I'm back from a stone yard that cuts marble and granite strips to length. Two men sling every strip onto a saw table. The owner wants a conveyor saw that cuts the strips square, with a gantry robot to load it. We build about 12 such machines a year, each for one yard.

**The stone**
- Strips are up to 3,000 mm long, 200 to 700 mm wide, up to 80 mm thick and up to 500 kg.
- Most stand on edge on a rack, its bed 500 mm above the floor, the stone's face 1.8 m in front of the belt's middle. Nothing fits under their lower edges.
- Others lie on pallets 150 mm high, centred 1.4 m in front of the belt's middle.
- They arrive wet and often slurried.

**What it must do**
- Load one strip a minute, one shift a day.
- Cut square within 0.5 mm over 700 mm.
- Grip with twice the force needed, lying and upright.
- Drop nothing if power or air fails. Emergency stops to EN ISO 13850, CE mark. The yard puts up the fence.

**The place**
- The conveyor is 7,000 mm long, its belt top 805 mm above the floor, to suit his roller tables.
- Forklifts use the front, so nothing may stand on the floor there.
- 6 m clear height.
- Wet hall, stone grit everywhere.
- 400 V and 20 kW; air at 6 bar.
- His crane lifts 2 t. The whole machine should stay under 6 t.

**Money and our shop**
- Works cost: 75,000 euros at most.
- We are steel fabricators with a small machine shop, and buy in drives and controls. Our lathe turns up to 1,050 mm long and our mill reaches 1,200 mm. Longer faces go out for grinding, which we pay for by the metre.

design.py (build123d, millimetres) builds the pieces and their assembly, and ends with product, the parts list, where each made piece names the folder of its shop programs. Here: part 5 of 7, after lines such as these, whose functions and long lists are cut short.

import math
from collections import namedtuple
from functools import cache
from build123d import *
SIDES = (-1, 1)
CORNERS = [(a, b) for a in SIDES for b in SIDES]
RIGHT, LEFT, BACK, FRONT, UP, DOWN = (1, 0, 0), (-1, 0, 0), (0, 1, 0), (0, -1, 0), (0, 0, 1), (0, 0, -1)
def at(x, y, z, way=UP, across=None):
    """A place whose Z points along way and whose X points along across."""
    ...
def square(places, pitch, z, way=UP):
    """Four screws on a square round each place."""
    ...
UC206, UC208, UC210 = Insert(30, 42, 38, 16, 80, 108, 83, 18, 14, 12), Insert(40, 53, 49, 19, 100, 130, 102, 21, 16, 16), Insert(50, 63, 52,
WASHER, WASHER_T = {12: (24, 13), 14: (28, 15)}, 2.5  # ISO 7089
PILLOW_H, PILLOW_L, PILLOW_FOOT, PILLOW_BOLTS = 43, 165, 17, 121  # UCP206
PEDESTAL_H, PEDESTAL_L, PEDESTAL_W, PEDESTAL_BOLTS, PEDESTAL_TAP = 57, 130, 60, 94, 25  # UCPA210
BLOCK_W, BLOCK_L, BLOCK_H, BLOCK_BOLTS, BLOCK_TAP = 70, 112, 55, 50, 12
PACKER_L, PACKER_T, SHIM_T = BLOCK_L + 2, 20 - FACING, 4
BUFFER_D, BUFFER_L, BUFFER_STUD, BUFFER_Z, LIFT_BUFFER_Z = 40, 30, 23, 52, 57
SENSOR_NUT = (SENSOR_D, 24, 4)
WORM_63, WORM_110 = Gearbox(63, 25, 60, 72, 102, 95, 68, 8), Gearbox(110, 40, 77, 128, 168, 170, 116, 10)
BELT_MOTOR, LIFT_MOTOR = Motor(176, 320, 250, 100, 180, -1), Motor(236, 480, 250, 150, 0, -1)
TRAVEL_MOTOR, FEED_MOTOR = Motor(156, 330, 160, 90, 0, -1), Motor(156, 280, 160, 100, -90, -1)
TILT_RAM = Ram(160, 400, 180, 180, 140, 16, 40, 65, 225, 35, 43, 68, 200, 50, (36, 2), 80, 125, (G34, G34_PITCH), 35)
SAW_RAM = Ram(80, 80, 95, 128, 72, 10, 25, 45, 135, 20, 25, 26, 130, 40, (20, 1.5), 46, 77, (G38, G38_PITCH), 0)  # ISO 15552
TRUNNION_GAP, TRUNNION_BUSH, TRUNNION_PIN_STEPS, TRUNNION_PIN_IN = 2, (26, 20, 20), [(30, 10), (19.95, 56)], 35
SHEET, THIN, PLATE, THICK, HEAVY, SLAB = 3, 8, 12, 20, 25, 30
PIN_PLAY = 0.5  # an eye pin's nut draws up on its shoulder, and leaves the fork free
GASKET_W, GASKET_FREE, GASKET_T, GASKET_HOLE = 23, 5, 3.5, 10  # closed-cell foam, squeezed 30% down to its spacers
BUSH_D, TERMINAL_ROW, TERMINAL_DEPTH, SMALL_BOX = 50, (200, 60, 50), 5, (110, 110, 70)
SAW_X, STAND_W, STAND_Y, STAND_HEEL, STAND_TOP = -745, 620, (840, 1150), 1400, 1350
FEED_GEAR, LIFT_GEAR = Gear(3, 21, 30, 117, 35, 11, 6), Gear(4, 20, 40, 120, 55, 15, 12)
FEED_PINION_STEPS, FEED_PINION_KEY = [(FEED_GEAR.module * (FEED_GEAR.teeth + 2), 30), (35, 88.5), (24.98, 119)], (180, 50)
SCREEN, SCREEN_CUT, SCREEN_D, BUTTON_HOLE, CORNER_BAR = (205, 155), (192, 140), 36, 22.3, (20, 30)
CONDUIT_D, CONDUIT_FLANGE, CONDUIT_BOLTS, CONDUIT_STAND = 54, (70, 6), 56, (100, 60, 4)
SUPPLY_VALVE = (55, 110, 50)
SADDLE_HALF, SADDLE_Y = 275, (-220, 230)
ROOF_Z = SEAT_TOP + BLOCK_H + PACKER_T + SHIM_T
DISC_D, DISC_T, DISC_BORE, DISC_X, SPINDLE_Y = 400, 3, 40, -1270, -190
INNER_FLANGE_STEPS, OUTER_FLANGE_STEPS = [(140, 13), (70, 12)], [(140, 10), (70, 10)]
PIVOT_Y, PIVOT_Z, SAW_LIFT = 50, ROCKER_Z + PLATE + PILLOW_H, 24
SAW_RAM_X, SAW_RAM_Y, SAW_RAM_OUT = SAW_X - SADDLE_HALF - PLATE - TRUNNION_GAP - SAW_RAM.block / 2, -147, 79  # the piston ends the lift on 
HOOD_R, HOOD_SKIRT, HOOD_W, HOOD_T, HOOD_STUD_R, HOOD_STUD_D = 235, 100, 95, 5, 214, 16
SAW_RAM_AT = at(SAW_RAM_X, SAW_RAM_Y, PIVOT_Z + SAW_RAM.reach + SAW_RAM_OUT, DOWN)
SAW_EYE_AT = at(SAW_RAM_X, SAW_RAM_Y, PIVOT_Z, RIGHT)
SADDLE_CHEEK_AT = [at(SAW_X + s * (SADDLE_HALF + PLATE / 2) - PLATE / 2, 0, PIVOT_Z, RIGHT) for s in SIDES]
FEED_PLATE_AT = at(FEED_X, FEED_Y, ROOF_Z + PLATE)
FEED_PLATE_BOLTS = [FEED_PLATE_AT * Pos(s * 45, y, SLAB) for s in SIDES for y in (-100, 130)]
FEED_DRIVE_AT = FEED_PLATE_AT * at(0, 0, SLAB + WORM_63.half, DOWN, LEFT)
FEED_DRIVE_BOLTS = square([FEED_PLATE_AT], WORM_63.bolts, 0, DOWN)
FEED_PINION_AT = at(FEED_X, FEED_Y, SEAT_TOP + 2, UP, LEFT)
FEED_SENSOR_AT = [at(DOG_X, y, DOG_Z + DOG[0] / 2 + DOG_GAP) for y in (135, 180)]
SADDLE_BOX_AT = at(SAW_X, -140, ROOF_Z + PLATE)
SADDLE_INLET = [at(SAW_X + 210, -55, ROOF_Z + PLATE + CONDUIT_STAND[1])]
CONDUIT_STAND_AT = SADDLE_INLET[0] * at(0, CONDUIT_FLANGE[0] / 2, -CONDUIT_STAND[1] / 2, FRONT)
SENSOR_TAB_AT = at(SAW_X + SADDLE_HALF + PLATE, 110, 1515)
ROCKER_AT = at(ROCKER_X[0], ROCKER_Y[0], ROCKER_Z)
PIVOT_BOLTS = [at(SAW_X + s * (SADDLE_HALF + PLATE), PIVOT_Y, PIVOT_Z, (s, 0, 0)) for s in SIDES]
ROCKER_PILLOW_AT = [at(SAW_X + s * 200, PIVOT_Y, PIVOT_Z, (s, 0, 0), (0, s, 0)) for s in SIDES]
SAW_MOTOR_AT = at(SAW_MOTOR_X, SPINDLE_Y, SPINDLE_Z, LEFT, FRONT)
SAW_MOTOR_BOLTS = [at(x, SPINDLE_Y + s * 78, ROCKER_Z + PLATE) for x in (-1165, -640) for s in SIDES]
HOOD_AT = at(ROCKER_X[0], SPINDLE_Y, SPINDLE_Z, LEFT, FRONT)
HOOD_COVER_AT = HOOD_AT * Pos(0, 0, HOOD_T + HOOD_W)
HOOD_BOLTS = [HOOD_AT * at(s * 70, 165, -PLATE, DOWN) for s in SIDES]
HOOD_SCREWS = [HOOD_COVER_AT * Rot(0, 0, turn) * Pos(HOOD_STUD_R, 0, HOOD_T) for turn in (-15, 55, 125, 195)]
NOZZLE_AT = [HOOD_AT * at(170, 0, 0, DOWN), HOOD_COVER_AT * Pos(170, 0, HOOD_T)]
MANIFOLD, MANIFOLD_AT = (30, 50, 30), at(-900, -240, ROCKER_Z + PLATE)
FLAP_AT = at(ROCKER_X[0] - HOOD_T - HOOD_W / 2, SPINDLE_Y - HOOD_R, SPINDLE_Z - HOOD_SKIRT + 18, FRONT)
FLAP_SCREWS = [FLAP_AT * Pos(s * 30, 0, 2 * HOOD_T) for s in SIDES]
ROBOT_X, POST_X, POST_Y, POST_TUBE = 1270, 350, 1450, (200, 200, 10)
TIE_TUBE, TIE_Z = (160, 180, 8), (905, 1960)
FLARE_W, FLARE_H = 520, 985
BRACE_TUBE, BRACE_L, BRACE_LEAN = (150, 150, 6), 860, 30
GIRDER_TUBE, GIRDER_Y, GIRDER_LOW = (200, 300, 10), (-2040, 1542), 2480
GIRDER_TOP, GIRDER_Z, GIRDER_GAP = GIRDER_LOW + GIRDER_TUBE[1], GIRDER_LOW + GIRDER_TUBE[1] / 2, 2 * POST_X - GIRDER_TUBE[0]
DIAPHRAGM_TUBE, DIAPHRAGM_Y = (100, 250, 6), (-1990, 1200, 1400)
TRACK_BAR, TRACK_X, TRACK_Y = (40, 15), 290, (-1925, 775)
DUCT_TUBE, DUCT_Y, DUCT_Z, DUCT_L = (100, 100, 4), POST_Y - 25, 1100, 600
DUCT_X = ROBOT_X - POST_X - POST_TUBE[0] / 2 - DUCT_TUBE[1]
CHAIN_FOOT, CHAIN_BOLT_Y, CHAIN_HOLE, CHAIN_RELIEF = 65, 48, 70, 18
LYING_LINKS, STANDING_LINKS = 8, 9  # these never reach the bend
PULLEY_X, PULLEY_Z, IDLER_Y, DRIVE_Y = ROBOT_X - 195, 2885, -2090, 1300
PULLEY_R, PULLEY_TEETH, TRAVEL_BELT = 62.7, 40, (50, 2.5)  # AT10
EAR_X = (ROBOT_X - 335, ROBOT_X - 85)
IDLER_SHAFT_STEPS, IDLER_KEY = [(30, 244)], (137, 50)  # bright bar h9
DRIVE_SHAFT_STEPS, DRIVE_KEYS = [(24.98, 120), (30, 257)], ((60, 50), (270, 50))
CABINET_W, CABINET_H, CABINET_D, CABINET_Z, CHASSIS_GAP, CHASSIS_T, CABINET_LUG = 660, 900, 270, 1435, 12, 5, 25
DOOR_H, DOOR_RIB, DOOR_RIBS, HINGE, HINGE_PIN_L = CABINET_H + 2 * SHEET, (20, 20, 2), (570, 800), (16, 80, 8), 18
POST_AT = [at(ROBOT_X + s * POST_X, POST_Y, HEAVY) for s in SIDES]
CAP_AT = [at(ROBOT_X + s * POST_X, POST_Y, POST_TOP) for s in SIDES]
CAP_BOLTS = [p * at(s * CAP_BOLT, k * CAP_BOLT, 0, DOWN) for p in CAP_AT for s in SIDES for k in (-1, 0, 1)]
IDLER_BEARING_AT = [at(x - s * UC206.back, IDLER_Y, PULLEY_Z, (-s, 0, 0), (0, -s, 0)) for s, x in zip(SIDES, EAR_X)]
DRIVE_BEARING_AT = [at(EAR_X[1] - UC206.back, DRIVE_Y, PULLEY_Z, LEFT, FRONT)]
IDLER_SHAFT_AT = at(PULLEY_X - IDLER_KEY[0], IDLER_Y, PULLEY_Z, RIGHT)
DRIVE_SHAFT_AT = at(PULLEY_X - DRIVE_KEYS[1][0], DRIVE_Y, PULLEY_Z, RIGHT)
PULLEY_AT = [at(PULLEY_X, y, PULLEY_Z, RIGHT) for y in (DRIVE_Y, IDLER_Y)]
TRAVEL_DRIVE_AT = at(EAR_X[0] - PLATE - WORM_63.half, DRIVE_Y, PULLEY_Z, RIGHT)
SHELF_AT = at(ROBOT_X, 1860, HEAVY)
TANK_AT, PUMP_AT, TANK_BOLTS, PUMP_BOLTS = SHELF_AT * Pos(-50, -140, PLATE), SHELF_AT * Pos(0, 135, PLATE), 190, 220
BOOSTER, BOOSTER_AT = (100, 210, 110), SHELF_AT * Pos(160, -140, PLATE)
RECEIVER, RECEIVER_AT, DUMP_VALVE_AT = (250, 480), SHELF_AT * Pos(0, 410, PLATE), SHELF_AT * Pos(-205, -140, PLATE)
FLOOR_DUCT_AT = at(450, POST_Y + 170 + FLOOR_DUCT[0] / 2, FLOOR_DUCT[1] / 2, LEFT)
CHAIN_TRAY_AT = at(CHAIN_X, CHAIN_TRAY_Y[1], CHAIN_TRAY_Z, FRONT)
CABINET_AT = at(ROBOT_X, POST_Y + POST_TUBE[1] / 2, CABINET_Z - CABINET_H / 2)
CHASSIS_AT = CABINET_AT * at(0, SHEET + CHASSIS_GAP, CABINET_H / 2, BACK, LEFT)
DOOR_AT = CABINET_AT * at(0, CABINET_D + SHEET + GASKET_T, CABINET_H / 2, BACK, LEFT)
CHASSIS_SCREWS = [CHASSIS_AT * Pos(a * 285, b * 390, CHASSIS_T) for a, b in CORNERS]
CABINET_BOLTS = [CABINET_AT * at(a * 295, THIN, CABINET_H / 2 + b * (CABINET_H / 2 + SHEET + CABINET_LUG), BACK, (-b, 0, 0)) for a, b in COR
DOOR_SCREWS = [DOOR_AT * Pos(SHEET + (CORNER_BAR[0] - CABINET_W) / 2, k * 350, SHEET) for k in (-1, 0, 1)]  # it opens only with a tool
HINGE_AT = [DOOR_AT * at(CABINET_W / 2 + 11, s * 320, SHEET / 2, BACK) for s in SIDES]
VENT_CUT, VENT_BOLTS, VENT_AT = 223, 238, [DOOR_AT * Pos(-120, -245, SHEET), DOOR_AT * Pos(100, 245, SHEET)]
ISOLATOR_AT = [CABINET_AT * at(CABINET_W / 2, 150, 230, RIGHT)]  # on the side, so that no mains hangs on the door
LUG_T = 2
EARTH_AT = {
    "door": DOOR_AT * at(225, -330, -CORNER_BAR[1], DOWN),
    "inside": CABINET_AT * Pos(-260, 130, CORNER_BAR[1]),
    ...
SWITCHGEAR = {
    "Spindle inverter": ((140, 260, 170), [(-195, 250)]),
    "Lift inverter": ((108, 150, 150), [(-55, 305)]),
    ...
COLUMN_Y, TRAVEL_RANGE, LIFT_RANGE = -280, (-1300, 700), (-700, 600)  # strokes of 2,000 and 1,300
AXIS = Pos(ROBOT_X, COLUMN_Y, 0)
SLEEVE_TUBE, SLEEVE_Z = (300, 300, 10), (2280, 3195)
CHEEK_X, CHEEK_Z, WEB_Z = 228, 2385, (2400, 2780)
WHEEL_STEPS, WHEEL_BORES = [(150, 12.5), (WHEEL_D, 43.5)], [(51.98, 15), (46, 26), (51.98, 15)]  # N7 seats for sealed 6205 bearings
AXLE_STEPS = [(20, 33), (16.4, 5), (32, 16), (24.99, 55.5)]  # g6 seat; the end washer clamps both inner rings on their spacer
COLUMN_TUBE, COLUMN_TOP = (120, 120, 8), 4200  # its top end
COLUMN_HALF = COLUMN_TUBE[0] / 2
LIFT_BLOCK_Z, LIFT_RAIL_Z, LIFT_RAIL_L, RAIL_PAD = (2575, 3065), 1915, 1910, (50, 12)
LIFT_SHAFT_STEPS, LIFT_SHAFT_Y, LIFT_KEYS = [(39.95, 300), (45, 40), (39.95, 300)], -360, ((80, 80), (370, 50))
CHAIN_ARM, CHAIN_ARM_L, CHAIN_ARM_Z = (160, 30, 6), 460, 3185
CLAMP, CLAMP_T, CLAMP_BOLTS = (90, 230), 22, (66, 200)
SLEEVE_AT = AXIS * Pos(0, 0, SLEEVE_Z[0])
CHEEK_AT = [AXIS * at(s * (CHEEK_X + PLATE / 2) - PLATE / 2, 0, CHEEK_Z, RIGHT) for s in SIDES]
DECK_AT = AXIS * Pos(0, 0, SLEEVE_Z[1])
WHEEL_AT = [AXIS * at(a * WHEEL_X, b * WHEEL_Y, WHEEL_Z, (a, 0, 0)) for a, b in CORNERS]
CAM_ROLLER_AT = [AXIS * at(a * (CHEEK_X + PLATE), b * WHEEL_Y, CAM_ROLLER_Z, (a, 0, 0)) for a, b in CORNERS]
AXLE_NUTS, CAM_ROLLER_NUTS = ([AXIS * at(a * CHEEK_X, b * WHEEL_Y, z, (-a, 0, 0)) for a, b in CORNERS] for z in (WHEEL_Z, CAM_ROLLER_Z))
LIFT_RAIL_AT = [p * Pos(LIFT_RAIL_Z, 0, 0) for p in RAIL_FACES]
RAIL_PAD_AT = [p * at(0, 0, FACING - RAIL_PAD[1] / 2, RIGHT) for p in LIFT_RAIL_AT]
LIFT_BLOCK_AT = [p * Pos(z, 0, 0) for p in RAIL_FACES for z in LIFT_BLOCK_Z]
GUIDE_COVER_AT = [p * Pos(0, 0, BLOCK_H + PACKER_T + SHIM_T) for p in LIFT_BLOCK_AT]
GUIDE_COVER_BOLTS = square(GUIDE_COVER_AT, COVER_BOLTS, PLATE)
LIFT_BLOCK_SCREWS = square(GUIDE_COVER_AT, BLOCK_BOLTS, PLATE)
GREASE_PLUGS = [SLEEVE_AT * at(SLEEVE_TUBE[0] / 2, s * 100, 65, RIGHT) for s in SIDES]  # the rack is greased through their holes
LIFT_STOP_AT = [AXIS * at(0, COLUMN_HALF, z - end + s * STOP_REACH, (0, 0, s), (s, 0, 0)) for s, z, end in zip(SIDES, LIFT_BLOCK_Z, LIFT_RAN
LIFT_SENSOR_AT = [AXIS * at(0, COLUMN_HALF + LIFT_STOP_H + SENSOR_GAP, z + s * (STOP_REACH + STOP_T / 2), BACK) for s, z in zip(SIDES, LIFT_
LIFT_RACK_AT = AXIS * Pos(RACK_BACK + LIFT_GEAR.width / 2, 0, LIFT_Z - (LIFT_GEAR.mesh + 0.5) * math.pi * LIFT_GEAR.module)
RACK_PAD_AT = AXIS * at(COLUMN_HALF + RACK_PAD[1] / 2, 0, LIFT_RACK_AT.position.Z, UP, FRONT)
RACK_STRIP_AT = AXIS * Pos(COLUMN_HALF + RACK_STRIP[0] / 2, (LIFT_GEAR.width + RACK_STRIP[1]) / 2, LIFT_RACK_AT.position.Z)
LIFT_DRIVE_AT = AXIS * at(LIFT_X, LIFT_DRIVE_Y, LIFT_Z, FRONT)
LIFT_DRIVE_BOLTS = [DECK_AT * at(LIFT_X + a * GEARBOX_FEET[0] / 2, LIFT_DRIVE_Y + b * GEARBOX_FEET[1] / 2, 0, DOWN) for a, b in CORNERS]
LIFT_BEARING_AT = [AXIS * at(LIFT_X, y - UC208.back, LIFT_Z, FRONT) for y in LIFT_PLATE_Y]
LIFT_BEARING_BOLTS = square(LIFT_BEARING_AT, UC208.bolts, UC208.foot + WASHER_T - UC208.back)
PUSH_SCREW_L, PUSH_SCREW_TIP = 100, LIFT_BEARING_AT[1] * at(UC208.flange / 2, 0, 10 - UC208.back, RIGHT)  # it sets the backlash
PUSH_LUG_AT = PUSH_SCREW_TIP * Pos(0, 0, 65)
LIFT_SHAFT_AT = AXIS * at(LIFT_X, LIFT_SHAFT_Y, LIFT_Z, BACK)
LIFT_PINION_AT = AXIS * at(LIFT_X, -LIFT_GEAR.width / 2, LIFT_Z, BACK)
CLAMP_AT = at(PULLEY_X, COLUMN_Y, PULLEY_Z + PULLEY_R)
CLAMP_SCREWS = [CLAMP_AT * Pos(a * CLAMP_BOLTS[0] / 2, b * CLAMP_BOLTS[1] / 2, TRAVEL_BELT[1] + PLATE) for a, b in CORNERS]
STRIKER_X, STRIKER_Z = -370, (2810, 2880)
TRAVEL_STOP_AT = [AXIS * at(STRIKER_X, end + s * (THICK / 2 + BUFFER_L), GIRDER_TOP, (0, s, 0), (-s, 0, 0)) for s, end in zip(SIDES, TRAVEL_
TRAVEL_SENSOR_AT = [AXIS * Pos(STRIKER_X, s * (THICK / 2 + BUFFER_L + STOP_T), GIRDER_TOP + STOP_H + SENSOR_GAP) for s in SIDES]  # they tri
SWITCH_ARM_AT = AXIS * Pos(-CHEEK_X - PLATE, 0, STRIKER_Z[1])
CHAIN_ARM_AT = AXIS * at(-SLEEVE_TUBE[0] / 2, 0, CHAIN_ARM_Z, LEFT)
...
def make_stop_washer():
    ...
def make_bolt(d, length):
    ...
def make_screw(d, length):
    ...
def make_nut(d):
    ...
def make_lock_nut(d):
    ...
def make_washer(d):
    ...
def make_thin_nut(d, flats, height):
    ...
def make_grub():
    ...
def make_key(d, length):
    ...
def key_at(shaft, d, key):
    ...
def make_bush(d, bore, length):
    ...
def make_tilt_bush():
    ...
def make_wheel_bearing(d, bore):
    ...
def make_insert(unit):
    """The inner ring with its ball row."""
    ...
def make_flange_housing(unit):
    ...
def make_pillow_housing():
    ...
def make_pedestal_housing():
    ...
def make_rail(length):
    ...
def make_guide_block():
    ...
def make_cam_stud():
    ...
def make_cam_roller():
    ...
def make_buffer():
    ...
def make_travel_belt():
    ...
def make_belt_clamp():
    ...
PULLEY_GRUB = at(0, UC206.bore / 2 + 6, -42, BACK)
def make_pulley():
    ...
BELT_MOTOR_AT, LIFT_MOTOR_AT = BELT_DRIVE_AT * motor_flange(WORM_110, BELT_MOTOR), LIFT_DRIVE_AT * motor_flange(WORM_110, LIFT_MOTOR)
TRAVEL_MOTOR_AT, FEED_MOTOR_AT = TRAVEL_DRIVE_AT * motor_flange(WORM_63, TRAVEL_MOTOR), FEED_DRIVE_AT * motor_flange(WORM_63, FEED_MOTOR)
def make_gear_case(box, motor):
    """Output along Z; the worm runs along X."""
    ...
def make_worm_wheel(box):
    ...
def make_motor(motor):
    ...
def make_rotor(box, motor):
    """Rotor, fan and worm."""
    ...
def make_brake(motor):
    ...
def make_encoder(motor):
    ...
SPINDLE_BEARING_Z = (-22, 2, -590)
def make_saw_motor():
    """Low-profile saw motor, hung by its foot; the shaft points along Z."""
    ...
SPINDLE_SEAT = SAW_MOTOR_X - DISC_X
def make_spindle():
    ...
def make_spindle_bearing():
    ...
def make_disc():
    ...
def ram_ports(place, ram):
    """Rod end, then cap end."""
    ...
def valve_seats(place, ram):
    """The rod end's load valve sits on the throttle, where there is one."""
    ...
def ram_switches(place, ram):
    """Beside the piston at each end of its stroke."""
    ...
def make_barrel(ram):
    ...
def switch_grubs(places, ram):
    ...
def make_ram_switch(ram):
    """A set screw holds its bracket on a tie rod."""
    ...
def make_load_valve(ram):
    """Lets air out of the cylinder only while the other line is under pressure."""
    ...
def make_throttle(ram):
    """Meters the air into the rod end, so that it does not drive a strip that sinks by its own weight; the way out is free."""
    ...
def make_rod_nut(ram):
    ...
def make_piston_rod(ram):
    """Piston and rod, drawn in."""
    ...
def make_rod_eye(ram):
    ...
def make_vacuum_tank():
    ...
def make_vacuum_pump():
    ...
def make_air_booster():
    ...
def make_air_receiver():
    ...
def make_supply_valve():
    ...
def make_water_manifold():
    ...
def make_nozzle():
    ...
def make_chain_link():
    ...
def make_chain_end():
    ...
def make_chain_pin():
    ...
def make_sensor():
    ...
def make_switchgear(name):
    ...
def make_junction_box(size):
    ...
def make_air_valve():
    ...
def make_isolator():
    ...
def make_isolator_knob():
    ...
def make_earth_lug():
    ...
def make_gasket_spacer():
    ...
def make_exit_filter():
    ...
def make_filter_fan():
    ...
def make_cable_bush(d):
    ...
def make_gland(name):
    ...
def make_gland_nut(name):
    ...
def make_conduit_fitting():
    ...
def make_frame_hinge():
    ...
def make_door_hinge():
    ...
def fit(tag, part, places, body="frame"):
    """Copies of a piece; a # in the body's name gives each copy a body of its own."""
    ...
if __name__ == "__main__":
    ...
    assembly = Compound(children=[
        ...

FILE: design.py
        *fit("Left cheek", make_left_cheek(), SADDLE_CHEEK_AT[0], "saddle"),  # Left cheek
        *fit("Right cheek", make_right_cheek(), SADDLE_CHEEK_AT[1], "saddle"),  # Right cheek
        *fit("Saddle brow", make_saddle_brow(), at(SAW_X, SADDLE_Y[0], ROOF_Z, FRONT), "saddle"),  # Saddle brow
        *fit("Brow boss", make_brow_boss(), at(SAW_X + 50, SADDLE_Y[0] - PLATE, ROOF_Z + 4, FRONT), "saddle"),  # Brow boss
        *fit("Saddle tie", make_saddle_tie(), SADDLE_TIE_AT, "saddle"),  # Saddle tie
        *fit("Conduit stand", make_conduit_stand(), CONDUIT_STAND_AT, "saddle"),  # Conduit stand
        *fit("Conduit fitting/saddle", make_conduit_fitting(), SADDLE_INLET, "saddle"),  # Conduit fitting
        *fit("Screw M5x12/conduit", make_screw(5, 12), square(SADDLE_INLET, CONDUIT_BOLTS, CONDUIT_FLANGE[1]), "saddle"),  # Screw M5x12
        *fit("Ram lug", make_ram_lug(), at(SAW_RAM_X - SAW_RAM.block / 2 - TRUNNION_GAP - PLATE, SAW_RAM_Y, SAW_RAM_AT.position.Z - SAW_RAM.block_t / 2, RIGHT), "saddle"),  # Ram lug
        *fit("Trunnion bush/saw", make_bush(*TRUNNION_BUSH), [p * Pos(0, 0, 0.5) for p in trunnions(SAW_RAM_AT, SAW_RAM)], "saddle"),  # Trunnion bush
        *fit("Sensor tab", make_sensor_tab(), SENSOR_TAB_AT, "saddle"),  # Sensor tab
        *fit("Limit sensor/feed", make_sensor(), FEED_SENSOR_AT, "saddle"),  # Limit sensor
        *fit("Sensor nut/feed", make_thin_nut(*SENSOR_NUT), [p * Pos(0, 0, SENSOR_TAB_AT.position.Z + THIN - p.position.Z) for p in FEED_SENSOR_AT], "saddle"),  # Sensor nut
        *fit("Air valve/saw", make_air_valve(), AIR_VALVE_AT[1], "saddle"),  # Air valve
        *fit("Screw M5x12/saw valve", make_screw(5, 12), lug_screws(AIR_VALVE_AT[1:], AIR_VALVE), "saddle"),  # Screw M5x12
        *fit("Small junction box/saddle", make_junction_box(SMALL_BOX), SADDLE_BOX_AT, "saddle"),  # Small junction box
        *fit("Screw M5x12/saddle box", make_screw(5, 12), lug_screws([SADDLE_BOX_AT], SMALL_BOX), "saddle"),  # Screw M5x12
        *fit("Feed plate", make_feed_plate(), FEED_PLATE_AT, "saddle"),  # Feed plate
        *fit("Bolt M10x40/feed", make_bolt(10, 40), FEED_PLATE_BOLTS, "saddle"),  # Bolt M10x40
        *fit("Screw M8x45/feed drive", make_screw(8, 45), FEED_DRIVE_BOLTS, "saddle"),  # Screw M8x45
        *fit("Feed gear case", make_gear_case(WORM_63, FEED_MOTOR), FEED_DRIVE_AT, "saddle"),  # Feed gear case
        *fit("Feed worm wheel", make_worm_wheel(WORM_63), FEED_DRIVE_AT, "feed pinion"),  # Feed worm wheel
        *fit("Feed motor", make_motor(FEED_MOTOR), FEED_MOTOR_AT, "saddle"),  # Feed motor
        *fit("Feed rotor", make_rotor(WORM_63, FEED_MOTOR), FEED_MOTOR_AT, "feed rotor"),  # Feed rotor
        *fit("Feed encoder", make_encoder(FEED_MOTOR), FEED_MOTOR_AT, "saddle"),  # Feed encoder
        *fit("Feed pinion", make_feed_pinion(), FEED_PINION_AT, "feed pinion"),  # Feed pinion
        *fit("Small key/feed", make_key(25, 50), key_at(FEED_PINION_AT, 25, FEED_PINION_KEY), "feed pinion"),  # Small key
        *fit("End washer/feed", make_end_washer(), FEED_DRIVE_AT * at(0, 0, -WORM_63.half, DOWN), "feed pinion"),  # End washer
        *fit("Bolt M10x20/feed", make_bolt(10, 20), FEED_DRIVE_AT * at(0, 0, -WORM_63.half - HOOD_T, DOWN), "feed pinion"),  # Bolt M10x20
        # Saw head
        *fit("Rocker shaft", make_rocker_shaft(), at(SAW_X - SADDLE_HALF, PIVOT_Y, PIVOT_Z, RIGHT), "saddle"),  # Rocker shaft
        *fit("Bolt M16x40/pivot", make_bolt(16, 40), PIVOT_BOLTS, "saddle"),  # Bolt M16x40
        *fit("Pillow insert/rocker", make_insert(UC206), ROCKER_PILLOW_AT, "saddle"),  # Pillow insert
        *fit("Grub/rocker", make_grub(), insert_grubs(ROCKER_PILLOW_AT, UC206), "saddle"),  # Grub
        *fit("Pillow housing/rocker", make_pillow_housing(), ROCKER_PILLOW_AT, "rocker"),  # Pillow housing
        *fit("Washer M14/rocker", make_washer(14), under(pillow_bolts(ROCKER_PILLOW_AT)), "rocker"),  # Washer M14
        *fit("Bolt M14x50", make_bolt(14, 50), pillow_bolts(ROCKER_PILLOW_AT), "rocker"),  # Bolt M14x50
        *fit("Lock nut M14", make_lock_nut(14), behind(pillow_bolts(ROCKER_PILLOW_AT), WASHER_T + PILLOW_FOOT + PLATE), "rocker"),  # Lock nut M14
        *fit("Rocker plate", make_rocker_plate(), ROCKER_AT, "rocker"),  # Rocker plate
        *fit("Rocker rib", make_rocker_rib(), ROCKER_AT * at(0, PLATE, PLATE, FRONT), "rocker"),  # Rocker rib
        *fit("Hood bracket", make_hood_bracket(), HOOD_AT * Pos(0, 0, -PLATE), "rocker"),  # Hood bracket
        *fit("Rocker lug", make_rocker_lug(), fork(SAW_EYE_AT, SAW_RAM), "rocker"),  # Rocker lug
        *fit("Saw eye pin", make_saw_eye_pin(), fork(SAW_EYE_AT, SAW_RAM)[1] * at(0, 0, PLATE + 10, DOWN), "rocker"),  # Saw eye pin
        *fit("Stop washer/saw eye", make_stop_washer(), behind(fork(SAW_EYE_AT, SAW_RAM)[:1], PIN_PLAY), "rocker"),  # Stop washer
        *fit("Lock nut M16/saw eye", make_lock_nut(16), behind(fork(SAW_EYE_AT, SAW_RAM)[:1], PIN_PLAY + HOOD_T), "rocker"),  # Lock nut M16
        *fit("Saw motor", make_saw_motor(), SAW_MOTOR_AT, "rocker"),  # Saw motor
        *fit("Spindle bearing", make_spindle_bearing(), [SAW_MOTOR_AT * Pos(0, 0, z) for z in SPINDLE_BEARING_Z], "rocker"),  # Spindle bearing
        *fit("Bolt M12x30/motor", make_bolt(12, 30), SAW_MOTOR_BOLTS, "rocker"),  # Bolt M12x30
        *fit("Hood back", make_hood_back(), HOOD_AT, "rocker"),  # Hood back
        *fit("Hood rim", make_hood_rim(), HOOD_AT * Pos(0, 0, HOOD_T), "rocker"),  # Hood rim
        *fit("Hood stud", make_hood_stud(), [p * Pos(0, 0, -HOOD_T - HOOD_W) for p in HOOD_SCREWS], "rocker"),  # Hood stud
        *fit("Hood cover", make_hood_cover(), HOOD_COVER_AT, "rocker"),  # Hood cover
        *fit("Screw M8x30/hood", make_screw(8, 30), HOOD_BOLTS, "rocker"),  # Screw M8x30
        *fit("Lock nut M8/hood", make_lock_nut(8), behind(HOOD_BOLTS, PLATE + HOOD_T), "rocker"),  # Lock nut M8
        *fit("Screw M8x16/cover", make_screw(8, 16), HOOD_SCREWS, "rocker"),  # Screw M8x16
        *fit("Nozzle", make_nozzle(), NOZZLE_AT, "rocker"),  # Nozzle
        *fit("Nut M10", make_nut(10), behind(NOZZLE_AT, HOOD_T), "rocker"),  # Nut M10
        *fit("Water manifold", make_water_manifold(), MANIFOLD_AT, "rocker"),  # Water manifold
        *fit("Screw M5x12/manifold", make_screw(5, 12), lug_screws([MANIFOLD_AT], MANIFOLD), "rocker"),  # Screw M5x12
        *fit("Splash flap", make_splash_flap(), FLAP_AT, "rocker"),  # Splash flap
        *fit("Flap strip", make_flap_strip(), FLAP_AT * Pos(0, 0, HOOD_T), "rocker"),  # Flap strip
        *fit("Screw M6x20", make_screw(6, 20), FLAP_SCREWS, "rocker"),  # Screw M6x20
        *fit("Lock nut M6", make_lock_nut(6), behind(FLAP_SCREWS, 2 * HOOD_T + SHEET), "rocker"),  # Lock nut M6
        *fit("Spindle", make_spindle(), SAW_MOTOR_AT, "spindle"),  # Spindle
        *fit("Inner flange", make_inner_flange(), SAW_MOTOR_AT * at(0, 0, SPINDLE_SEAT, DOWN), "spindle"),  # Inner flange
        *fit("Disc", make_disc(), SAW_MOTOR_AT * Pos(0, 0, SPINDLE_SEAT), "spindle"),  # Disc
        *fit("Outer flange", make_outer_flange(), SAW_MOTOR_AT * Pos(0, 0, SPINDLE_SEAT + DISC_T), "spindle"),  # Outer flange
        *fit("Nut M24/disc", make_nut(24), SAW_MOTOR_AT * Pos(0, 0, SPINDLE_SEAT + DISC_T + length_of(OUTER_FLANGE_STEPS)), "spindle"),  # Nut M24
        *fit("Saw barrel", make_barrel(SAW_RAM), SAW_RAM_AT, "saw barrel"),  # Saw barrel
        *fit("Saw switch", make_ram_switch(SAW_RAM), ram_switches(SAW_RAM_AT, SAW_RAM), "saw barrel"),  # Saw switch
        *fit("Grub/saw switch", make_grub(), switch_grubs(ram_switches(SAW_RAM_AT, SAW_RAM), SAW_RAM), "saw barrel"),  # Grub
        *fit("Saw load valve", make_load_valve(SAW_RAM), valve_seats(SAW_RAM_AT, SAW_RAM), "saw barrel"),  # Saw load valve
        *fit("Saw trunnion", make_saw_trunnion(), SAW_RAM_AT, "saw barrel"),  # Saw trunnion
        *fit("Bolt M10x55", make_bolt(10, 55), square([SAW_RAM_AT], SAW_RAM.bolts, SAW_RAM.block_t), "saw barrel"),  # Bolt M10x55
        *fit("Trunnion pin/saw", make_trunnion_pin(), trunnion_pins(SAW_RAM_AT, SAW_RAM), "saw barrel"),  # Trunnion pin
        *fit("Grub/saw trunnion", make_grub(), trunnion_grubs(SAW_RAM_AT, SAW_RAM), "saw barrel"),  # Grub
        *fit("Saw rod", make_piston_rod(SAW_RAM), SAW_RAM_AT * Pos(0, 0, SAW_RAM_OUT), "saw rod"),  # Saw rod
        *fit("Saw rod nut", make_rod_nut(SAW_RAM), rod_nut_at(SAW_RAM_AT, SAW_RAM, SAW_RAM_OUT), "saw rod"),  # Saw rod nut
        *fit("Saw rod eye", make_rod_eye(SAW_RAM), SAW_RAM_AT * Pos(0, 0, SAW_RAM_OUT), "saw rod"),  # Saw rod eye
        # Robot stand
        *fit("Post sole", make_post_sole(), [at(ROBOT_X + s * POST_X, POST_Y, HEAVY * (s < 0), (0, 0, s), (s, 0, 0)) for s in SIDES]),  # Post sole
        *fit("Post", make_post(), POST_AT),  # Post
        *fit("Post tie", make_post_tie(), [at(ROBOT_X - GIRDER_GAP / 2, POST_Y, z, RIGHT) for z in TIE_Z]),  # Post tie
        *fit("Flare plate", make_flare_plate(), [at(ROBOT_X + a * (POST_X + POST_TUBE[0] / 2), POST_Y + b * 74 + a * THIN / 2, HEAVY, (0, -a, 0), (a, 0, 0)) for a, b in CORNERS]),  # Flare plate
        *fit("Flare cover", make_flare_cover(), [at(ROBOT_X + s * (POST_X + POST_TUBE[0] / 2), POST_Y, HEAVY + FLARE_H, UP, (s, 0, 0)) * Rot(0, math.degrees(math.atan2(FLARE_H, FLARE_W)), 0) for s in SIDES]),  # Flare cover
        *fit("Rear brace", make_rear_brace(), [p * at(0, POST_TUBE[1] / 2 + BRACE_L * math.sin(math.radians(BRACE_LEAN)), 0, UP, BACK) * Rot(0, -BRACE_LEAN, 0) for p in POST_AT]),  # Rear brace
        *fit("Post cap", make_post_cap(), CAP_AT),  # Post cap
        *fit("Gusset/post", make_gusset(), [p * Rot(0, 0, 90 * k) * at(POST_TUBE[0] / 2, s * 68 - THIN / 2, 0, BACK) for p in CAP_AT for k in range(4) for s in SIDES]),  # Gusset
        *fit("Cable duct", make_cable_duct(), [at(DUCT_X, DUCT_Y, DUCT_Z + k * (DUCT_L + 3), UP, FRONT) for k in range(2)]),  # Cable duct
        *fit("Duct top", make_duct_top(), at(DUCT_X, DUCT_Y - DUCT_TUBE[0] / 2, DUCT_Z + 2 * DUCT_L - 10, FRONT)),  # Duct top
        *fit("Floor duct", make_floor_duct(), FLOOR_DUCT_AT),  # Floor duct
        *fit("Pump shelf", make_pump_shelf(), SHELF_AT),  # Pump shelf
        *fit("Vacuum tank", make_vacuum_tank(), TANK_AT),  # Vacuum tank
        *fit("Vacuum pump", make_vacuum_pump(), PUMP_AT),  # Vacuum pump
        *fit("Air booster", make_air_booster(), BOOSTER_AT),  # Air booster
        *fit("Dump valve/tilt", make_supply_valve(), DUMP_VALVE_AT),  # Dump valve
        *fit("Screw M5x12/booster", make_screw(5, 12), lug_screws([BOOSTER_AT], BOOSTER) + lug_screws([DUMP_VALVE_AT], SUPPLY_VALVE)),  # Screw M5x12
        *fit("Air receiver", make_air_receiver(), RECEIVER_AT),  # Air receiver
        *fit("Bolt M10x20/receiver", make_bolt(10, 20), receiver_bolts(RECEIVER_AT)),  # Bolt M10x20
        *fit("Bolt M10x20/tank", make_bolt(10, 20), square([TANK_AT], TANK_BOLTS, THIN)),  # Bolt M10x20
        *fit("Bolt M10x20/pump", make_bolt(10, 20), square([PUMP_AT], PUMP_BOLTS, THIN)),  # Bolt M10x20
        # Cabinet
        *fit("Cabinet body", make_cabinet_body(), CABINET_AT),  # Cabinet body
        *fit("Cabinet end", make_cabinet_end(), CABINET_AT * Pos(0, 0, CABINET_H)),  # Cabinet end
        *fit("Gland plate", make_gland_plate(), CABINET_AT * Pos(0, 0, -SHEET)),  # Gland plate
        *fit("Cabinet frame", make_cabinet_frame(), DOOR_AT * Pos(0, 0, -GASKET_T - SHEET)),  # Cabinet frame
        *fit("Rain hood", make_rain_hood(), CABINET_AT * at(-CABINET_W / 2, CABINET_D, CABINET_H + SHEET, RIGHT)),  # Rain hood
        *fit("Corner block/cabinet", make_corner_block(), [p * Pos(0, 0, -2 * SHEET - GASKET_T - CORNER_BAR[1]) for p in DOOR_SCREWS]),  # Corner block
        *fit("Gland", make_gland("Gland"), glands_at("Gland")),  # Gland
        *fit("Gland M25", make_gland("Gland M25"), glands_at("Gland M25")),  # Gland M25
        *fit("Gland M20", make_gland("Gland M20"), glands_at("Gland M20")),  # Gland M20
        *fit("Gland nut", make_gland_nut("Gland"), behind(glands_at("Gland"), SHEET)),  # Gland nut
        *fit("Gland M25 nut", make_gland_nut("Gland M25"), behind(glands_at("Gland M25"), SHEET)),  # Gland M25 nut
        *fit("Gland M20 nut", make_gland_nut("Gland M20"), behind(glands_at("Gland M20"), SHEET)),  # Gland M20 nut
        *fit("Chassis spacer", make_chassis_spacer(), [p * Pos(0, 0, -CHASSIS_T - CHASSIS_GAP) for p in CHASSIS_SCREWS]),  # Chassis spacer
        *fit("Chassis plate", make_chassis_plate(), CHASSIS_AT),  # Chassis plate
        *fit("Screw M8x16/chassis", make_screw(8, 16), CHASSIS_SCREWS),  # Screw M8x16
        *fit("Cabinet lug", make_cabinet_lug(), [p * Pos(0, 0, -THIN) for p in CABINET_BOLTS]),  # Cabinet lug
        *fit("Bolt M10x20/cabinet", make_bolt(10, 20), CABINET_BOLTS),  # Bolt M10x20
        *fit("Corner block/earth", make_corner_block(), [EARTH_AT[name] * Pos(0, 0, -CORNER_BAR[1]) for name in ("door", "inside", "outside")]),  # Corner block
        *fit("Earth lug", make_earth_lug(), list(EARTH_AT.values())),  # Earth lug

        *fit("Screw M6x12", make_screw(6, 12), [p * Pos(0, 0, LUG_T) for p in EARTH_AT.values()]),  # Screw M6x12
        *fit("Spindle inverter", make_switchgear("Spindle inverter"), switchgear_at("Spindle inverter")),  # Spindle inverter
        *fit("Lift inverter", make_switchgear("Lift inverter"), switchgear_at("Lift inverter")),  # Lift inverter
        *fit("Axis inverter", make_switchgear("Axis inverter"), switchgear_at("Axis inverter")),  # Axis inverter
        *fit("Controller", make_switchgear("Controller"), switchgear_at("Controller")),  # Controller
        *fit("Power supply", make_switchgear("Power supply"), switchgear_at("Power supply")),  # Power supply
        *fit("Safety relay", make_switchgear("Safety relay"), switchgear_at("Safety relay")),  # Safety relay
        *fit("Contactor", make_switchgear("Contactor"), switchgear_at("Contactor")),  # Contactor
        *fit("Breaker bank", make_switchgear("Breaker bank"), switchgear_at("Breaker bank")),  # Breaker bank
        *fit("Terminal row", make_switchgear("Terminal row"), switchgear_at("Terminal row")),  # Terminal row
        *fit("Branch breakers", make_switchgear("Branch breakers"), switchgear_at("Branch breakers")),  # Branch breakers
        *fit("Brake resistor", make_switchgear("Brake resistor"), switchgear_at("Brake resistor")),  # Brake resistor
        *fit("Signal terminals", make_switchgear("Signal terminals"), switchgear_at("Signal terminals")),  # Signal terminals
        *fit("Screw M5x12/switchgear", make_screw(5, 12), [p for name, (size, _) in SWITCHGEAR.items() for p in lug_screws(switchgear_at(name), size)]),  # Screw M5x12
        *fit("Door gasket", make_door_gasket(), DOOR_AT * Pos(0, 0, -GASKET_FREE)),  # Door gasket
        *fit("Gasket spacer/door", make_gasket_spacer(), [p * Pos(0, 0, -SHEET - GASKET_T) for p in DOOR_SCREWS]),  # Gasket spacer
        *fit("Cabinet door", make_cabinet_door(), DOOR_AT),  # Cabinet door
        *fit("Door stile", make_door_stile(), [DOOR_AT * at(s * DOOR_RIBS[0] / 2, (DOOR_RIB[0] - DOOR_RIBS[1]) / 2, -DOOR_RIB[1] / 2, BACK) for s in SIDES]),  # Door stile
        *fit("Door rail", make_door_rail(), [DOOR_AT * at(-(DOOR_RIB[0] + DOOR_RIBS[0]) / 2, s * DOOR_RIBS[1] / 2, -DOOR_RIB[1] / 2, RIGHT) for s in SIDES]),  # Door rail
        *fit("Frame hinge", make_frame_hinge(), HINGE_AT),  # Frame hinge
        *fit("Door hinge", make_door_hinge(), HINGE_AT),  # Door hinge
        *fit("Filter fan", make_filter_fan(), VENT_AT[0]),  # Filter fan
        *fit("Exit filter", make_exit_filter(), VENT_AT[1]),  # Exit filter
        *fit("Screw M5x16", make_screw(5, 16), square(VENT_AT, VENT_BOLTS, 4)),  # Screw M5x16
        *fit("Lock nut M5", make_lock_nut(5), square(VENT_AT, VENT_BOLTS, -SHEET, DOWN)),  # Lock nut M5
        *fit("Screw M6x20/door", make_screw(6, 20), DOOR_SCREWS),  # Screw M6x20
        *fit("Isolator", make_isolator(), ISOLATOR_AT),  # Isolator
        *fit("Isolator knob", make_isolator_knob(), ISOLATOR_AT),  # Isolator knob
        # Beam and travel drive
        *fit("Girder", make_girder(), [at(ROBOT_X + s * POST_X, GIRDER_Y[1], GIRDER_Z, FRONT) for s in SIDES]),  # Girder
        *fit("Diaphragm", make_diaphragm(), [at(ROBOT_X - GIRDER_GAP / 2, y, GIRDER_Z, RIGHT) for y in DIAPHRAGM_Y]),  # Diaphragm
        *fit("Beam end", make_beam_end(), [at(ROBOT_X, y, GIRDER_Z, (0, s, 0)) for s, y in zip(SIDES, GIRDER_Y)]),  # Beam end
        *fit("Girder foot", make_girder_foot(), [p * Pos(0, 0, THICK) for p in CAP_AT]),  # Girder foot
        *fit("Gusset/girder", make_gusset(), [at(ROBOT_X + a * (POST_X + GIRDER_TUBE[0] / 2), POST_Y + b * 60 + a * THIN / 2, GIRDER_LOW, (0, -a, 0), (a, 0, 0)) for a, b in CORNERS]),  # Gusset
        *fit("Bolt M20x40/cap", make_bolt(20, 40), CAP_BOLTS),  # Bolt M20x40
        *fit("Track", make_track(), [at(ROBOT_X + a * TRACK_X, TRACK_Y[1], GIRDER_Z + b * (GIRDER_TUBE[1] + TRACK_BAR[1]) / 2, FRONT) for b, a in CORNERS]),  # Track
        *fit("Idler ear", make_idler_ear(), [at(x - PLATE * (s < 0), IDLER_Y, PULLEY_Z, RIGHT) for s, x in zip(SIDES, EAR_X)]),  # Idler ear
        *fit("Drive deck", make_drive_deck(), at(ROBOT_X, DRIVE_Y, GIRDER_TOP)),  # Drive deck
        *fit("Gearbox ear", make_gearbox_ear(), at(EAR_X[0] - PLATE, DRIVE_Y, PULLEY_Z, RIGHT)),  # Gearbox ear
        *fit("Bearing ear", make_bearing_ear(), at(EAR_X[1], DRIVE_Y, PULLEY_Z, RIGHT)),  # Bearing ear
        *fit("Stop block/travel", make_stop_block(), stop_blocks(TRAVEL_STOP_AT)),  # Stop block
        *fit("Buffer/travel", make_buffer(), [p * at(0, BUFFER_Z, 0, DOWN) for p in TRAVEL_STOP_AT]),  # Buffer
        *fit("Pulley bearing housing", make_flange_housing(UC206), DRIVE_BEARING_AT + IDLER_BEARING_AT),  # Pulley bearing housing
        *fit("Bolt M10x25/drive bearing", make_bolt(10, 25), square(DRIVE_BEARING_AT, UC206.bolts, UC206.foot - UC206.back)),  # Bolt M10x25
        *fit("Bolt M10x40/idler", make_bolt(10, 40), square(IDLER_BEARING_AT, UC206.bolts, -UC206.back - PLATE, DOWN)),  # Bolt M10x40
        *fit("Lock nut M10", make_lock_nut(10), square(IDLER_BEARING_AT, UC206.bolts, UC206.foot - UC206.back)),  # Lock nut M10
        *fit("Pulley bearing insert/drive", make_insert(UC206), DRIVE_BEARING_AT, "pulley 1"),  # Pulley bearing insert
        *fit("Pulley bearing insert/idler", make_insert(UC206), IDLER_BEARING_AT, "pulley 2"),  # Pulley bearing insert
        *fit("Pulley", make_pulley(), PULLEY_AT, "pulley #"),  # Pulley
        *fit("Drive shaft", make_drive_shaft(), DRIVE_SHAFT_AT, "pulley 1"),  # Drive shaft
        *fit("Idler shaft", make_idler_shaft(), IDLER_SHAFT_AT, "pulley 2"),  # Idler shaft
        *fit("Small key/drive", make_key(25, 50), [key_at(DRIVE_SHAFT_AT, d, key) for d, key in zip((25, 30), DRIVE_KEYS)], "pulley 1"),  # Small key
        *fit("Small key/idler", make_key(30, 50), key_at(IDLER_SHAFT_AT, 30, IDLER_KEY), "pulley 2"),  # Small key
        *fit("Grub/drive", make_grub(), insert_grubs(DRIVE_BEARING_AT, UC206) + [PULLEY_AT[0] * PULLEY_GRUB], "pulley 1"),  # Grub
        *fit("Grub/idler", make_grub(), insert_grubs(IDLER_BEARING_AT, UC206) + [PULLEY_AT[1] * PULLEY_GRUB], "pulley 2"),  # Grub
        *fit("Travel gear case", make_gear_case(WORM_63, TRAVEL_MOTOR), TRAVEL_DRIVE_AT),  # Travel gear case
        *fit("Travel worm wheel", make_worm_wheel(WORM_63), TRAVEL_DRIVE_AT, "pulley 1"),  # Travel worm wheel
        *fit("Travel motor", make_motor(TRAVEL_MOTOR), TRAVEL_MOTOR_AT),  # Travel motor
        *fit("Travel rotor", make_rotor(WORM_63, TRAVEL_MOTOR), TRAVEL_MOTOR_AT, "travel rotor"),  # Travel rotor
        *fit("Travel encoder", make_encoder(TRAVEL_MOTOR), TRAVEL_MOTOR_AT),  # Travel encoder
        *fit("Travel brake", make_brake(TRAVEL_MOTOR), TRAVEL_MOTOR_AT),  # Travel brake
        *fit("Screw M8x25/travel", make_screw(8, 25), square([TRAVEL_DRIVE_AT], WORM_63.bolts, WORM_63.half + PLATE)),  # Screw M8x25
        *fit("Travel belt", make_travel_belt(), at(PULLEY_X, 0, PULLEY_Z, RIGHT)),  # Travel belt
        *fit("Chain tray", make_chain_tray(), CHAIN_TRAY_AT),  # Chain tray
        *fit("Chain anchor", make_chain_anchor(), BEAM_CHAIN_AT * Pos(0, 0, -THIN)),  # Chain anchor
        *fit("Chain bush/beam", make_cable_bush(CHAIN_HOLE), behind([BEAM_CHAIN_AT], THIN)),  # Chain bush
        *fit("Chain end/beam", make_chain_end(), BEAM_CHAIN_AT),  # Chain end
        *fit("Chain link/beam", make_chain_link(), chain_links(BEAM_CHAIN_AT, LYING_LINKS)),  # Chain link
        *fit("Chain pin/beam", make_chain_pin(), chain_pins(chain_links(BEAM_CHAIN_AT, LYING_LINKS))),  # Chain pin
        *fit("Screw M8x16/beam chain", make_screw(8, 16), CHAIN_SCREWS[2:4]),  # Screw M8x16
        *fit("Chain link/bend", make_chain_link(), BEND_LINK_AT, "chain bend"),  # Chain link
        *fit("Chain pin/bend", make_chain_pin(), chain_pins(BEND_LINK_AT[1:]), "chain bend"),  # Chain pin
        # Carriage
        *fit("Sleeve", make_sleeve(), SLEEVE_AT, "carriage"),  # Sleeve
        *fit("Carriage web", make_carriage_web(), [AXIS * at(a * SLEEVE_TUBE[0] / 2, b * 115 + a * PLATE / 2, WEB_Z[0], (0, -a, 0), (a, 0, 0)) for a, b in CORNERS], "carriage"),  # Carriage web
        *fit("Carriage cheek", make_carriage_cheek(), CHEEK_AT, "carriage"),  # Carriage cheek
        *fit("Deck", make_deck(), DECK_AT, "carriage"),  # Deck
        *fit("Deck gusset", make_deck_gusset(), [DECK_AT * at(x, -SLEEVE_TUBE[1] / 2, 0, RIGHT, FRONT) for x in (-25, 110)], "carriage"),  # Deck gusset
        *fit("Side gusset", make_side_gusset(), [DECK_AT * at(SLEEVE_TUBE[0] / 2, s * 115 - THIN / 2, 0, BACK) for s in SIDES] + [DECK_AT * at(115, SLEEVE_TUBE[1] / 2, 0, LEFT)], "carriage"),  # Side gusset
        *fit("Front bearing plate", make_front_bearing_plate(), LIFT_BEARING_AT[0] * Pos(0, 0, -UC208.back - PLATE), "carriage"),  # Front bearing plate
        *fit("Rear bearing plate", make_rear_bearing_plate(), LIFT_BEARING_AT[1] * Pos(0, 0, -UC208.back - PLATE), "carriage"),  # Rear bearing plate
        *fit("Push lug", make_push_lug(), PUSH_LUG_AT, "carriage"),  # Push lug
        *fit("Bolt M10x100", make_bolt(10, PUSH_SCREW_L), PUSH_SCREW_TIP * Pos(0, 0, PUSH_SCREW_L), "carriage"),  # Bolt M10x100
        *fit("Nut M10/push", make_nut(10), PUSH_LUG_AT * Pos(0, 0, PLATE), "carriage"),  # Nut M10
        *fit("Screw M10x12", make_screw(10, 12), GREASE_PLUGS, "carriage"),  # Screw M10x12
        *fit("Clamp seat", make_clamp_seat(), CLAMP_AT * Pos(0, 0, TRAVEL_BELT[1]), "carriage"),  # Clamp seat
        *fit("Belt clamp", make_belt_clamp(), CLAMP_AT * Pos(0, 0, -CLAMP_T), "carriage"),  # Belt clamp
        *fit("Screw M8x50", make_screw(8, 50), CLAMP_SCREWS, "carriage"),  # Screw M8x50
        *fit("Lock nut M8/clamp", make_lock_nut(8), behind(CLAMP_SCREWS, PLATE + TRAVEL_BELT[1] + CLAMP_T), "carriage"),  # Lock nut M8
        *fit("Striker", make_striker(), AXIS * at(-CHEEK_X - PLATE, THICK / 2, STRIKER_Z[0], FRONT), "carriage"),  # Striker
        *fit("Switch arm", make_switch_arm(), SWITCH_ARM_AT, "carriage"),  # Switch arm
        *fit("Limit sensor/travel", make_sensor(), TRAVEL_SENSOR_AT, "carriage"),  # Limit sensor
        *fit("Limit sensor/lift", make_sensor(), LIFT_SENSOR_AT, "carriage"),  # Limit sensor
        *fit("Sensor nut/travel", make_thin_nut(*SENSOR_NUT), [p * Pos(0, 0, STRIKER_Z[1] + THIN - p.position.Z) for p in TRAVEL_SENSOR_AT], "carriage"),  # Sensor nut
        *fit("Sensor nut/lift", make_thin_nut(*SENSOR_NUT), [p * Pos(0, 0, COLUMN_Y + SLEEVE_TUBE[1] / 2 - p.position.Y) for p in LIFT_SENSOR_AT], "carriage"),  # Sensor nut
        *fit("Chain arm", make_chain_arm(), CHAIN_ARM_AT, "carriage"),  # Chain arm
        *fit("Tow plate", make_tow_plate(), TOW_AT * Pos(0, 0, -THIN), "carriage"),  # Tow plate
        *fit("Chain end/tow", make_chain_end(), TOW_AT, "carriage"),  # Chain end
        *fit("Screw M8x16/tow", make_screw(8, 16), CHAIN_SCREWS[6:], "carriage"),  # Screw M8x16
        *fit("Chain bush/tow", make_cable_bush(CHAIN_HOLE), behind([TOW_AT], THIN), "carriage"),  # Chain bush
        *fit("Small junction box/carriage", make_junction_box(SMALL_BOX), CARRIAGE_BOX_AT, "carriage"),  # Small junction box
        *fit("Screw M5x12/carriage box", make_screw(5, 12), lug_screws([CARRIAGE_BOX_AT], SMALL_BOX), "carriage"),  # Screw M5x12
        *fit("Chain bush/lift", make_cable_bush(CHAIN_HOLE), LIFT_CHAIN_AT * at(0, 0, -CHAIN_ARM[2], DOWN), "carriage"),  # Chain bush
        *fit("Chain end/lift", make_chain_end(), LIFT_CHAIN_AT, "carriage"),  # Chain end
        *fit("Chain link/lift", make_chain_link(), chain_links(LIFT_CHAIN_AT, STANDING_LINKS), "carriage"),  # Chain link
        *fit("Chain pin/lift", make_chain_pin(), chain_pins(chain_links(LIFT_CHAIN_AT, STANDING_LINKS)), "carriage"),  # Chain pin
        *fit("Screw M8x16/lift chain", make_screw(8, 16), CHAIN_SCREWS[:2], "carriage"),  # Screw M8x16
        *fit("Wheel axle", make_wheel_axle(), [p * Pos(0, 0, -length_of(AXLE_STEPS[:3])) for p in WHEEL_AT], "carriage"),  # Wheel axle
        *fit("Lock nut M20/axle", make_lock_nut(20), AXLE_NUTS, "carriage"),  # Lock nut M20
        *fit("Wheel", make_wheel(), WHEEL_AT, "wheel #"),  # Wheel
        *fit("Wheel outer ring/near", make_wheel_bearing(52, 33.7), WHEEL_AT, "wheel #"),  # Wheel outer ring
        *fit("Wheel outer ring/far", make_wheel_bearing(52, 33.7), [p * Pos(0, 0, length_of(WHEEL_BORES[:2])) for p in WHEEL_AT], "wheel #"),  # Wheel outer ring
        *fit("Wheel inner ring/near", make_wheel_bearing(33.6, 25), WHEEL_AT, "carriage"),  # Wheel inner ring
        *fit("Wheel spacer", make_wheel_spacer(), [p * Pos(0, 0, WHEEL_BORES[0][1]) for p in WHEEL_AT], "carriage"),  # Wheel spacer
        *fit("Wheel inner ring/far", make_wheel_bearing(33.6, 25), [p * Pos(0, 0, length_of(WHEEL_BORES[:2])) for p in WHEEL_AT], "carriage"),  # Wheel inner ring
        *fit("End washer/wheel", make_end_washer(), [p * Pos(0, 0, length_of(WHEEL_BORES)) for p in WHEEL_AT], "carriage"),  # End washer
        *fit("Bolt M10x20/wheel", make_bolt(10, 20), [p * Pos(0, 0, length_of(WHEEL_BORES) + HOOD_T) for p in WHEEL_AT], "carriage"),  # Bolt M10x20
        *fit("Cam stud", make_cam_stud(), CAM_ROLLER_AT, "carriage"),  # Cam stud
        *fit("Cam roller", make_cam_roller(), [p * Pos(0, 0, 22.1) for p in CAM_ROLLER_AT], "cam roller #"),  # Cam roller
        *fit("Lock nut M20/cam", make_lock_nut(20), CAM_ROLLER_NUTS, "carriage"),  # Lock nut M20
        *fit("Lift block", make_guide_block(), LIFT_BLOCK_AT, "carriage"),  # Lift block
        *fit("Packer/lift", make_packer(), [p * at(0, 0, BLOCK_H, RIGHT) for p in LIFT_BLOCK_AT], "carriage"),  # Packer
        *fit("Buffer plate/lift", make_buffer_plate(), buffer_plates(LIFT_BLOCK_AT), "carriage"),  # Buffer plate
        *fit("Shim/lift", make_shim(), [p * Pos(0, 0, BLOCK_H + PACKER_T) for p in LIFT_BLOCK_AT], "carriage"),  # Shim
        *fit("Guide cover", make_guide_cover(), GUIDE_COVER_AT, "carriage"),  # Guide cover
        *fit("Screw M8x30/packer", make_screw(8, 30), [p * Pos(0, 0, PLATE) for p in GUIDE_COVER_AT], "carriage"),  # Screw M8x30
        *fit("Bolt M12x25", make_bolt(12, 25), GUIDE_COVER_BOLTS, "carriage"),  # Bolt M12x25
        *fit("Screw M8x45/lift", make_screw(8, 45), LIFT_BLOCK_SCREWS, "carriage"),  # Screw M8x45
        *fit("Lift bearing housing", make_flange_housing(UC208), LIFT_BEARING_AT, "carriage"),  # Lift bearing housing
        *fit("Washer M12", make_washer(12), under(LIFT_BEARING_BOLTS), "carriage"),  # Washer M12
        *fit("Bolt M12x35", make_bolt(12, 35), LIFT_BEARING_BOLTS, "carriage"),  # Bolt M12x35
        *fit("Bolt M12x30/lift", make_bolt(12, 30), LIFT_DRIVE_BOLTS, "carriage"),  # Bolt M12x30
        *fit("Lift gear case", make_gear_case(WORM_110, LIFT_MOTOR), LIFT_DRIVE_AT, "carriage"),  # Lift gear case
        *fit("Lift worm wheel", make_worm_wheel(WORM_110), LIFT_DRIVE_AT, "lift pinion"),  # Lift worm wheel
        *fit("Lift motor", make_motor(LIFT_MOTOR), LIFT_MOTOR_AT, "carriage"),  # Lift motor
        *fit("Lift rotor", make_rotor(WORM_110, LIFT_MOTOR), LIFT_MOTOR_AT, "lift rotor"),  # Lift rotor
        *fit("Lift encoder", make_encoder(LIFT_MOTOR), LIFT_MOTOR_AT, "carriage"),  # Lift encoder
        *fit("Lift brake", make_brake(LIFT_MOTOR), LIFT_MOTOR_AT, "carriage"),  # Lift brake
        *fit("Lift shaft", make_lift_shaft(), LIFT_SHAFT_AT, "lift pinion"),  # Lift shaft
        *fit("Lift pinion", make_lift_pinion(), LIFT_PINION_AT, "lift pinion"),  # Lift pinion
        *fit("Long key/lift", make_key(40, 80), key_at(LIFT_SHAFT_AT, 40, LIFT_KEYS[0]), "lift pinion"),  # Long key
        *fit("Short key", make_key(40, 50), key_at(LIFT_SHAFT_AT, 40, LIFT_KEYS[1]), "lift pinion"),  # Short key
        *fit("Lift bearing insert", make_insert(UC208), LIFT_BEARING_AT, "lift pinion"),  # Lift bearing insert
        *fit("Grub/lift", make_grub(), insert_grubs(LIFT_BEARING_AT, UC208) + [LIFT_PINION_AT * at(0, UC208.bore / 2 + 6, LIFT_GEAR.width + 10, BACK)], "lift pinion"),  # Grub
        # Column
        *fit("Column", make_column(), COLUMN_AT, "column"),  # Column
        *fit("Column foot", make_column_foot(), COLUMN_FOOT_AT, "column"),  # Column foot
        *fit("Bearing stop", make_bearing_stop(), [COLUMN_FOOT_AT * at(s * WRIST_PILLOW_X, -PEDESTAL_L / 2, 0, FRONT) for s in SIDES], "column"),  # Bearing stop
        *fit("Column cap", make_column_cap(), AXIS * Pos(0, 0, COLUMN_TOP), "column"),  # Column cap
        *fit("Chain end/column", make_chain_end(), COLUMN_CHAIN_AT, "column"),  # Chain end
        *fit("Screw M8x16/column chain", make_screw(8, 16), CHAIN_SCREWS[4:6], "column"),  # Screw M8x16
        *fit("Chain bush/column", make_cable_bush(CHAIN_HOLE), COLUMN_CHAIN_AT * Pos(0, 0, THIN), "column"),  # Chain bush
        *fit("Rack strip", make_rack_strip(), RACK_STRIP_AT, "column"),  # Rack strip
        *fit("Rack pad", make_rack_pad(), RACK_PAD_AT, "column"),  # Rack pad
        *fit("Lift rack", make_lift_rack(), LIFT_RACK_AT, "column"),  # Lift rack
        *fit("Screw M8x55", make_screw(8, 55), rack_screws(LIFT_RACK_AT, LIFT_GEAR), "column"),  # Screw M8x55
        *fit("Lift rail", make_rail(LIFT_RAIL_L), LIFT_RAIL_AT, "column"),  # Lift rail
        *fit("Rail pad", make_rail_pad(), RAIL_PAD_AT, "column"),  # Rail pad
        *fit("Screw M8x35", make_screw(8, 35), rail_screws(LIFT_RAIL_AT, LIFT_RAIL_L), "column"),  # Screw M8x35
        *fit("Lift stop", make_lift_stop(), stop_blocks(LIFT_STOP_AT), "column"),  # Lift stop
        *fit("Buffer/lift", make_buffer(), [p * at(0, LIFT_BUFFER_Z, 0, DOWN) for p in LIFT_STOP_AT], "column"),  # Buffer
        *fit("Ram bridge", make_ram_bridge(), AXIS * at(0, COLUMN_HALF, TILT_TRUNNION_Z, BACK), "column"),  # Ram bridge
        *fit("Ram arm", make_ram_arm(), RAM_ARM_AT, "column"),  # Ram arm
        *fit("Tilt pin", make_tilt_pin(), kept_pins(TILT_KEEPER_FACES), "column"),  # Tilt pin
        *fit("Keeper/tilt", make_keeper(), keepers(TILT_KEEPER_FACES, TILT_BUSH[1]), "column"),  # Keeper
        *fit("Bolt M10x25/tilt keeper", make_bolt(10, 25), keeper_bolts(TILT_KEEPER_FACES, TILT_BUSH[1]), "column"),  # Bolt M10x25
        *fit("Pedestal housing", make_pedestal_housing(), WRIST_PILLOW_AT, "column"),  # Pedestal housing
        *fit("Screw M16x40", make_screw(16, 40), PEDESTAL_SCREWS, "column"),  # Screw M16x40
        *fit("Cable bush/column", make_cable_bush(BUSH_D), HOSE_HOLE, "column"),  # Cable bush
        *fit("Wrist junction box", make_junction_box(WRIST_BOX), WRIST_BOX_AT, "column"),  # Wrist junction box
        *fit("Air valve/tilt", make_air_valve(), AIR_VALVE_AT[0], "column"),  # Air valve
        *fit("Screw M5x12/column", make_screw(5, 12), lug_screws([WRIST_BOX_AT], WRIST_BOX) + lug_screws(AIR_VALVE_AT[:1], AIR_VALVE), "column"),  # Screw M5x12
        *fit("Tilt barrel", make_barrel(TILT_RAM), TILT_RAM_AT, "tilt barrel"),  # Tilt barrel
        *fit("Tilt switch", make_ram_switch(TILT_RAM), ram_switches(TILT_RAM_AT, TILT_RAM), "tilt barrel"),  # Tilt switch
        *fit("Grub/tilt switch", make_grub(), switch_grubs(ram_switches(TILT_RAM_AT, TILT_RAM), TILT_RAM), "tilt barrel"),  # Grub
        *fit("Tilt throttle", make_throttle(TILT_RAM), ram_ports(TILT_RAM_AT, TILT_RAM)[0], "tilt barrel"),  # Tilt throttle
        *fit("Tilt load valve", make_load_valve(TILT_RAM), valve_seats(TILT_RAM_AT, TILT_RAM), "tilt barrel"),  # Tilt load valve
        *fit("Tilt trunnion", make_tilt_trunnion(), TILT_RAM_AT, "tilt barrel"),  # Tilt trunnion
        *fit("Bolt M16x70", make_bolt(16, 70), square([TILT_RAM_AT], TILT_RAM.bolts, TILT_RAM.block_t), "tilt barrel"),  # Bolt M16x70
        *fit("Tilt bush", make_tilt_bush(), trunnions(TILT_RAM_AT, TILT_RAM), "tilt barrel"),  # Tilt bush
        *fit("Tilt rod", make_piston_rod(TILT_RAM), TILT_RAM_AT * Pos(0, 0, TILT_RAM_OUT), "tilt rod"),  # Tilt rod
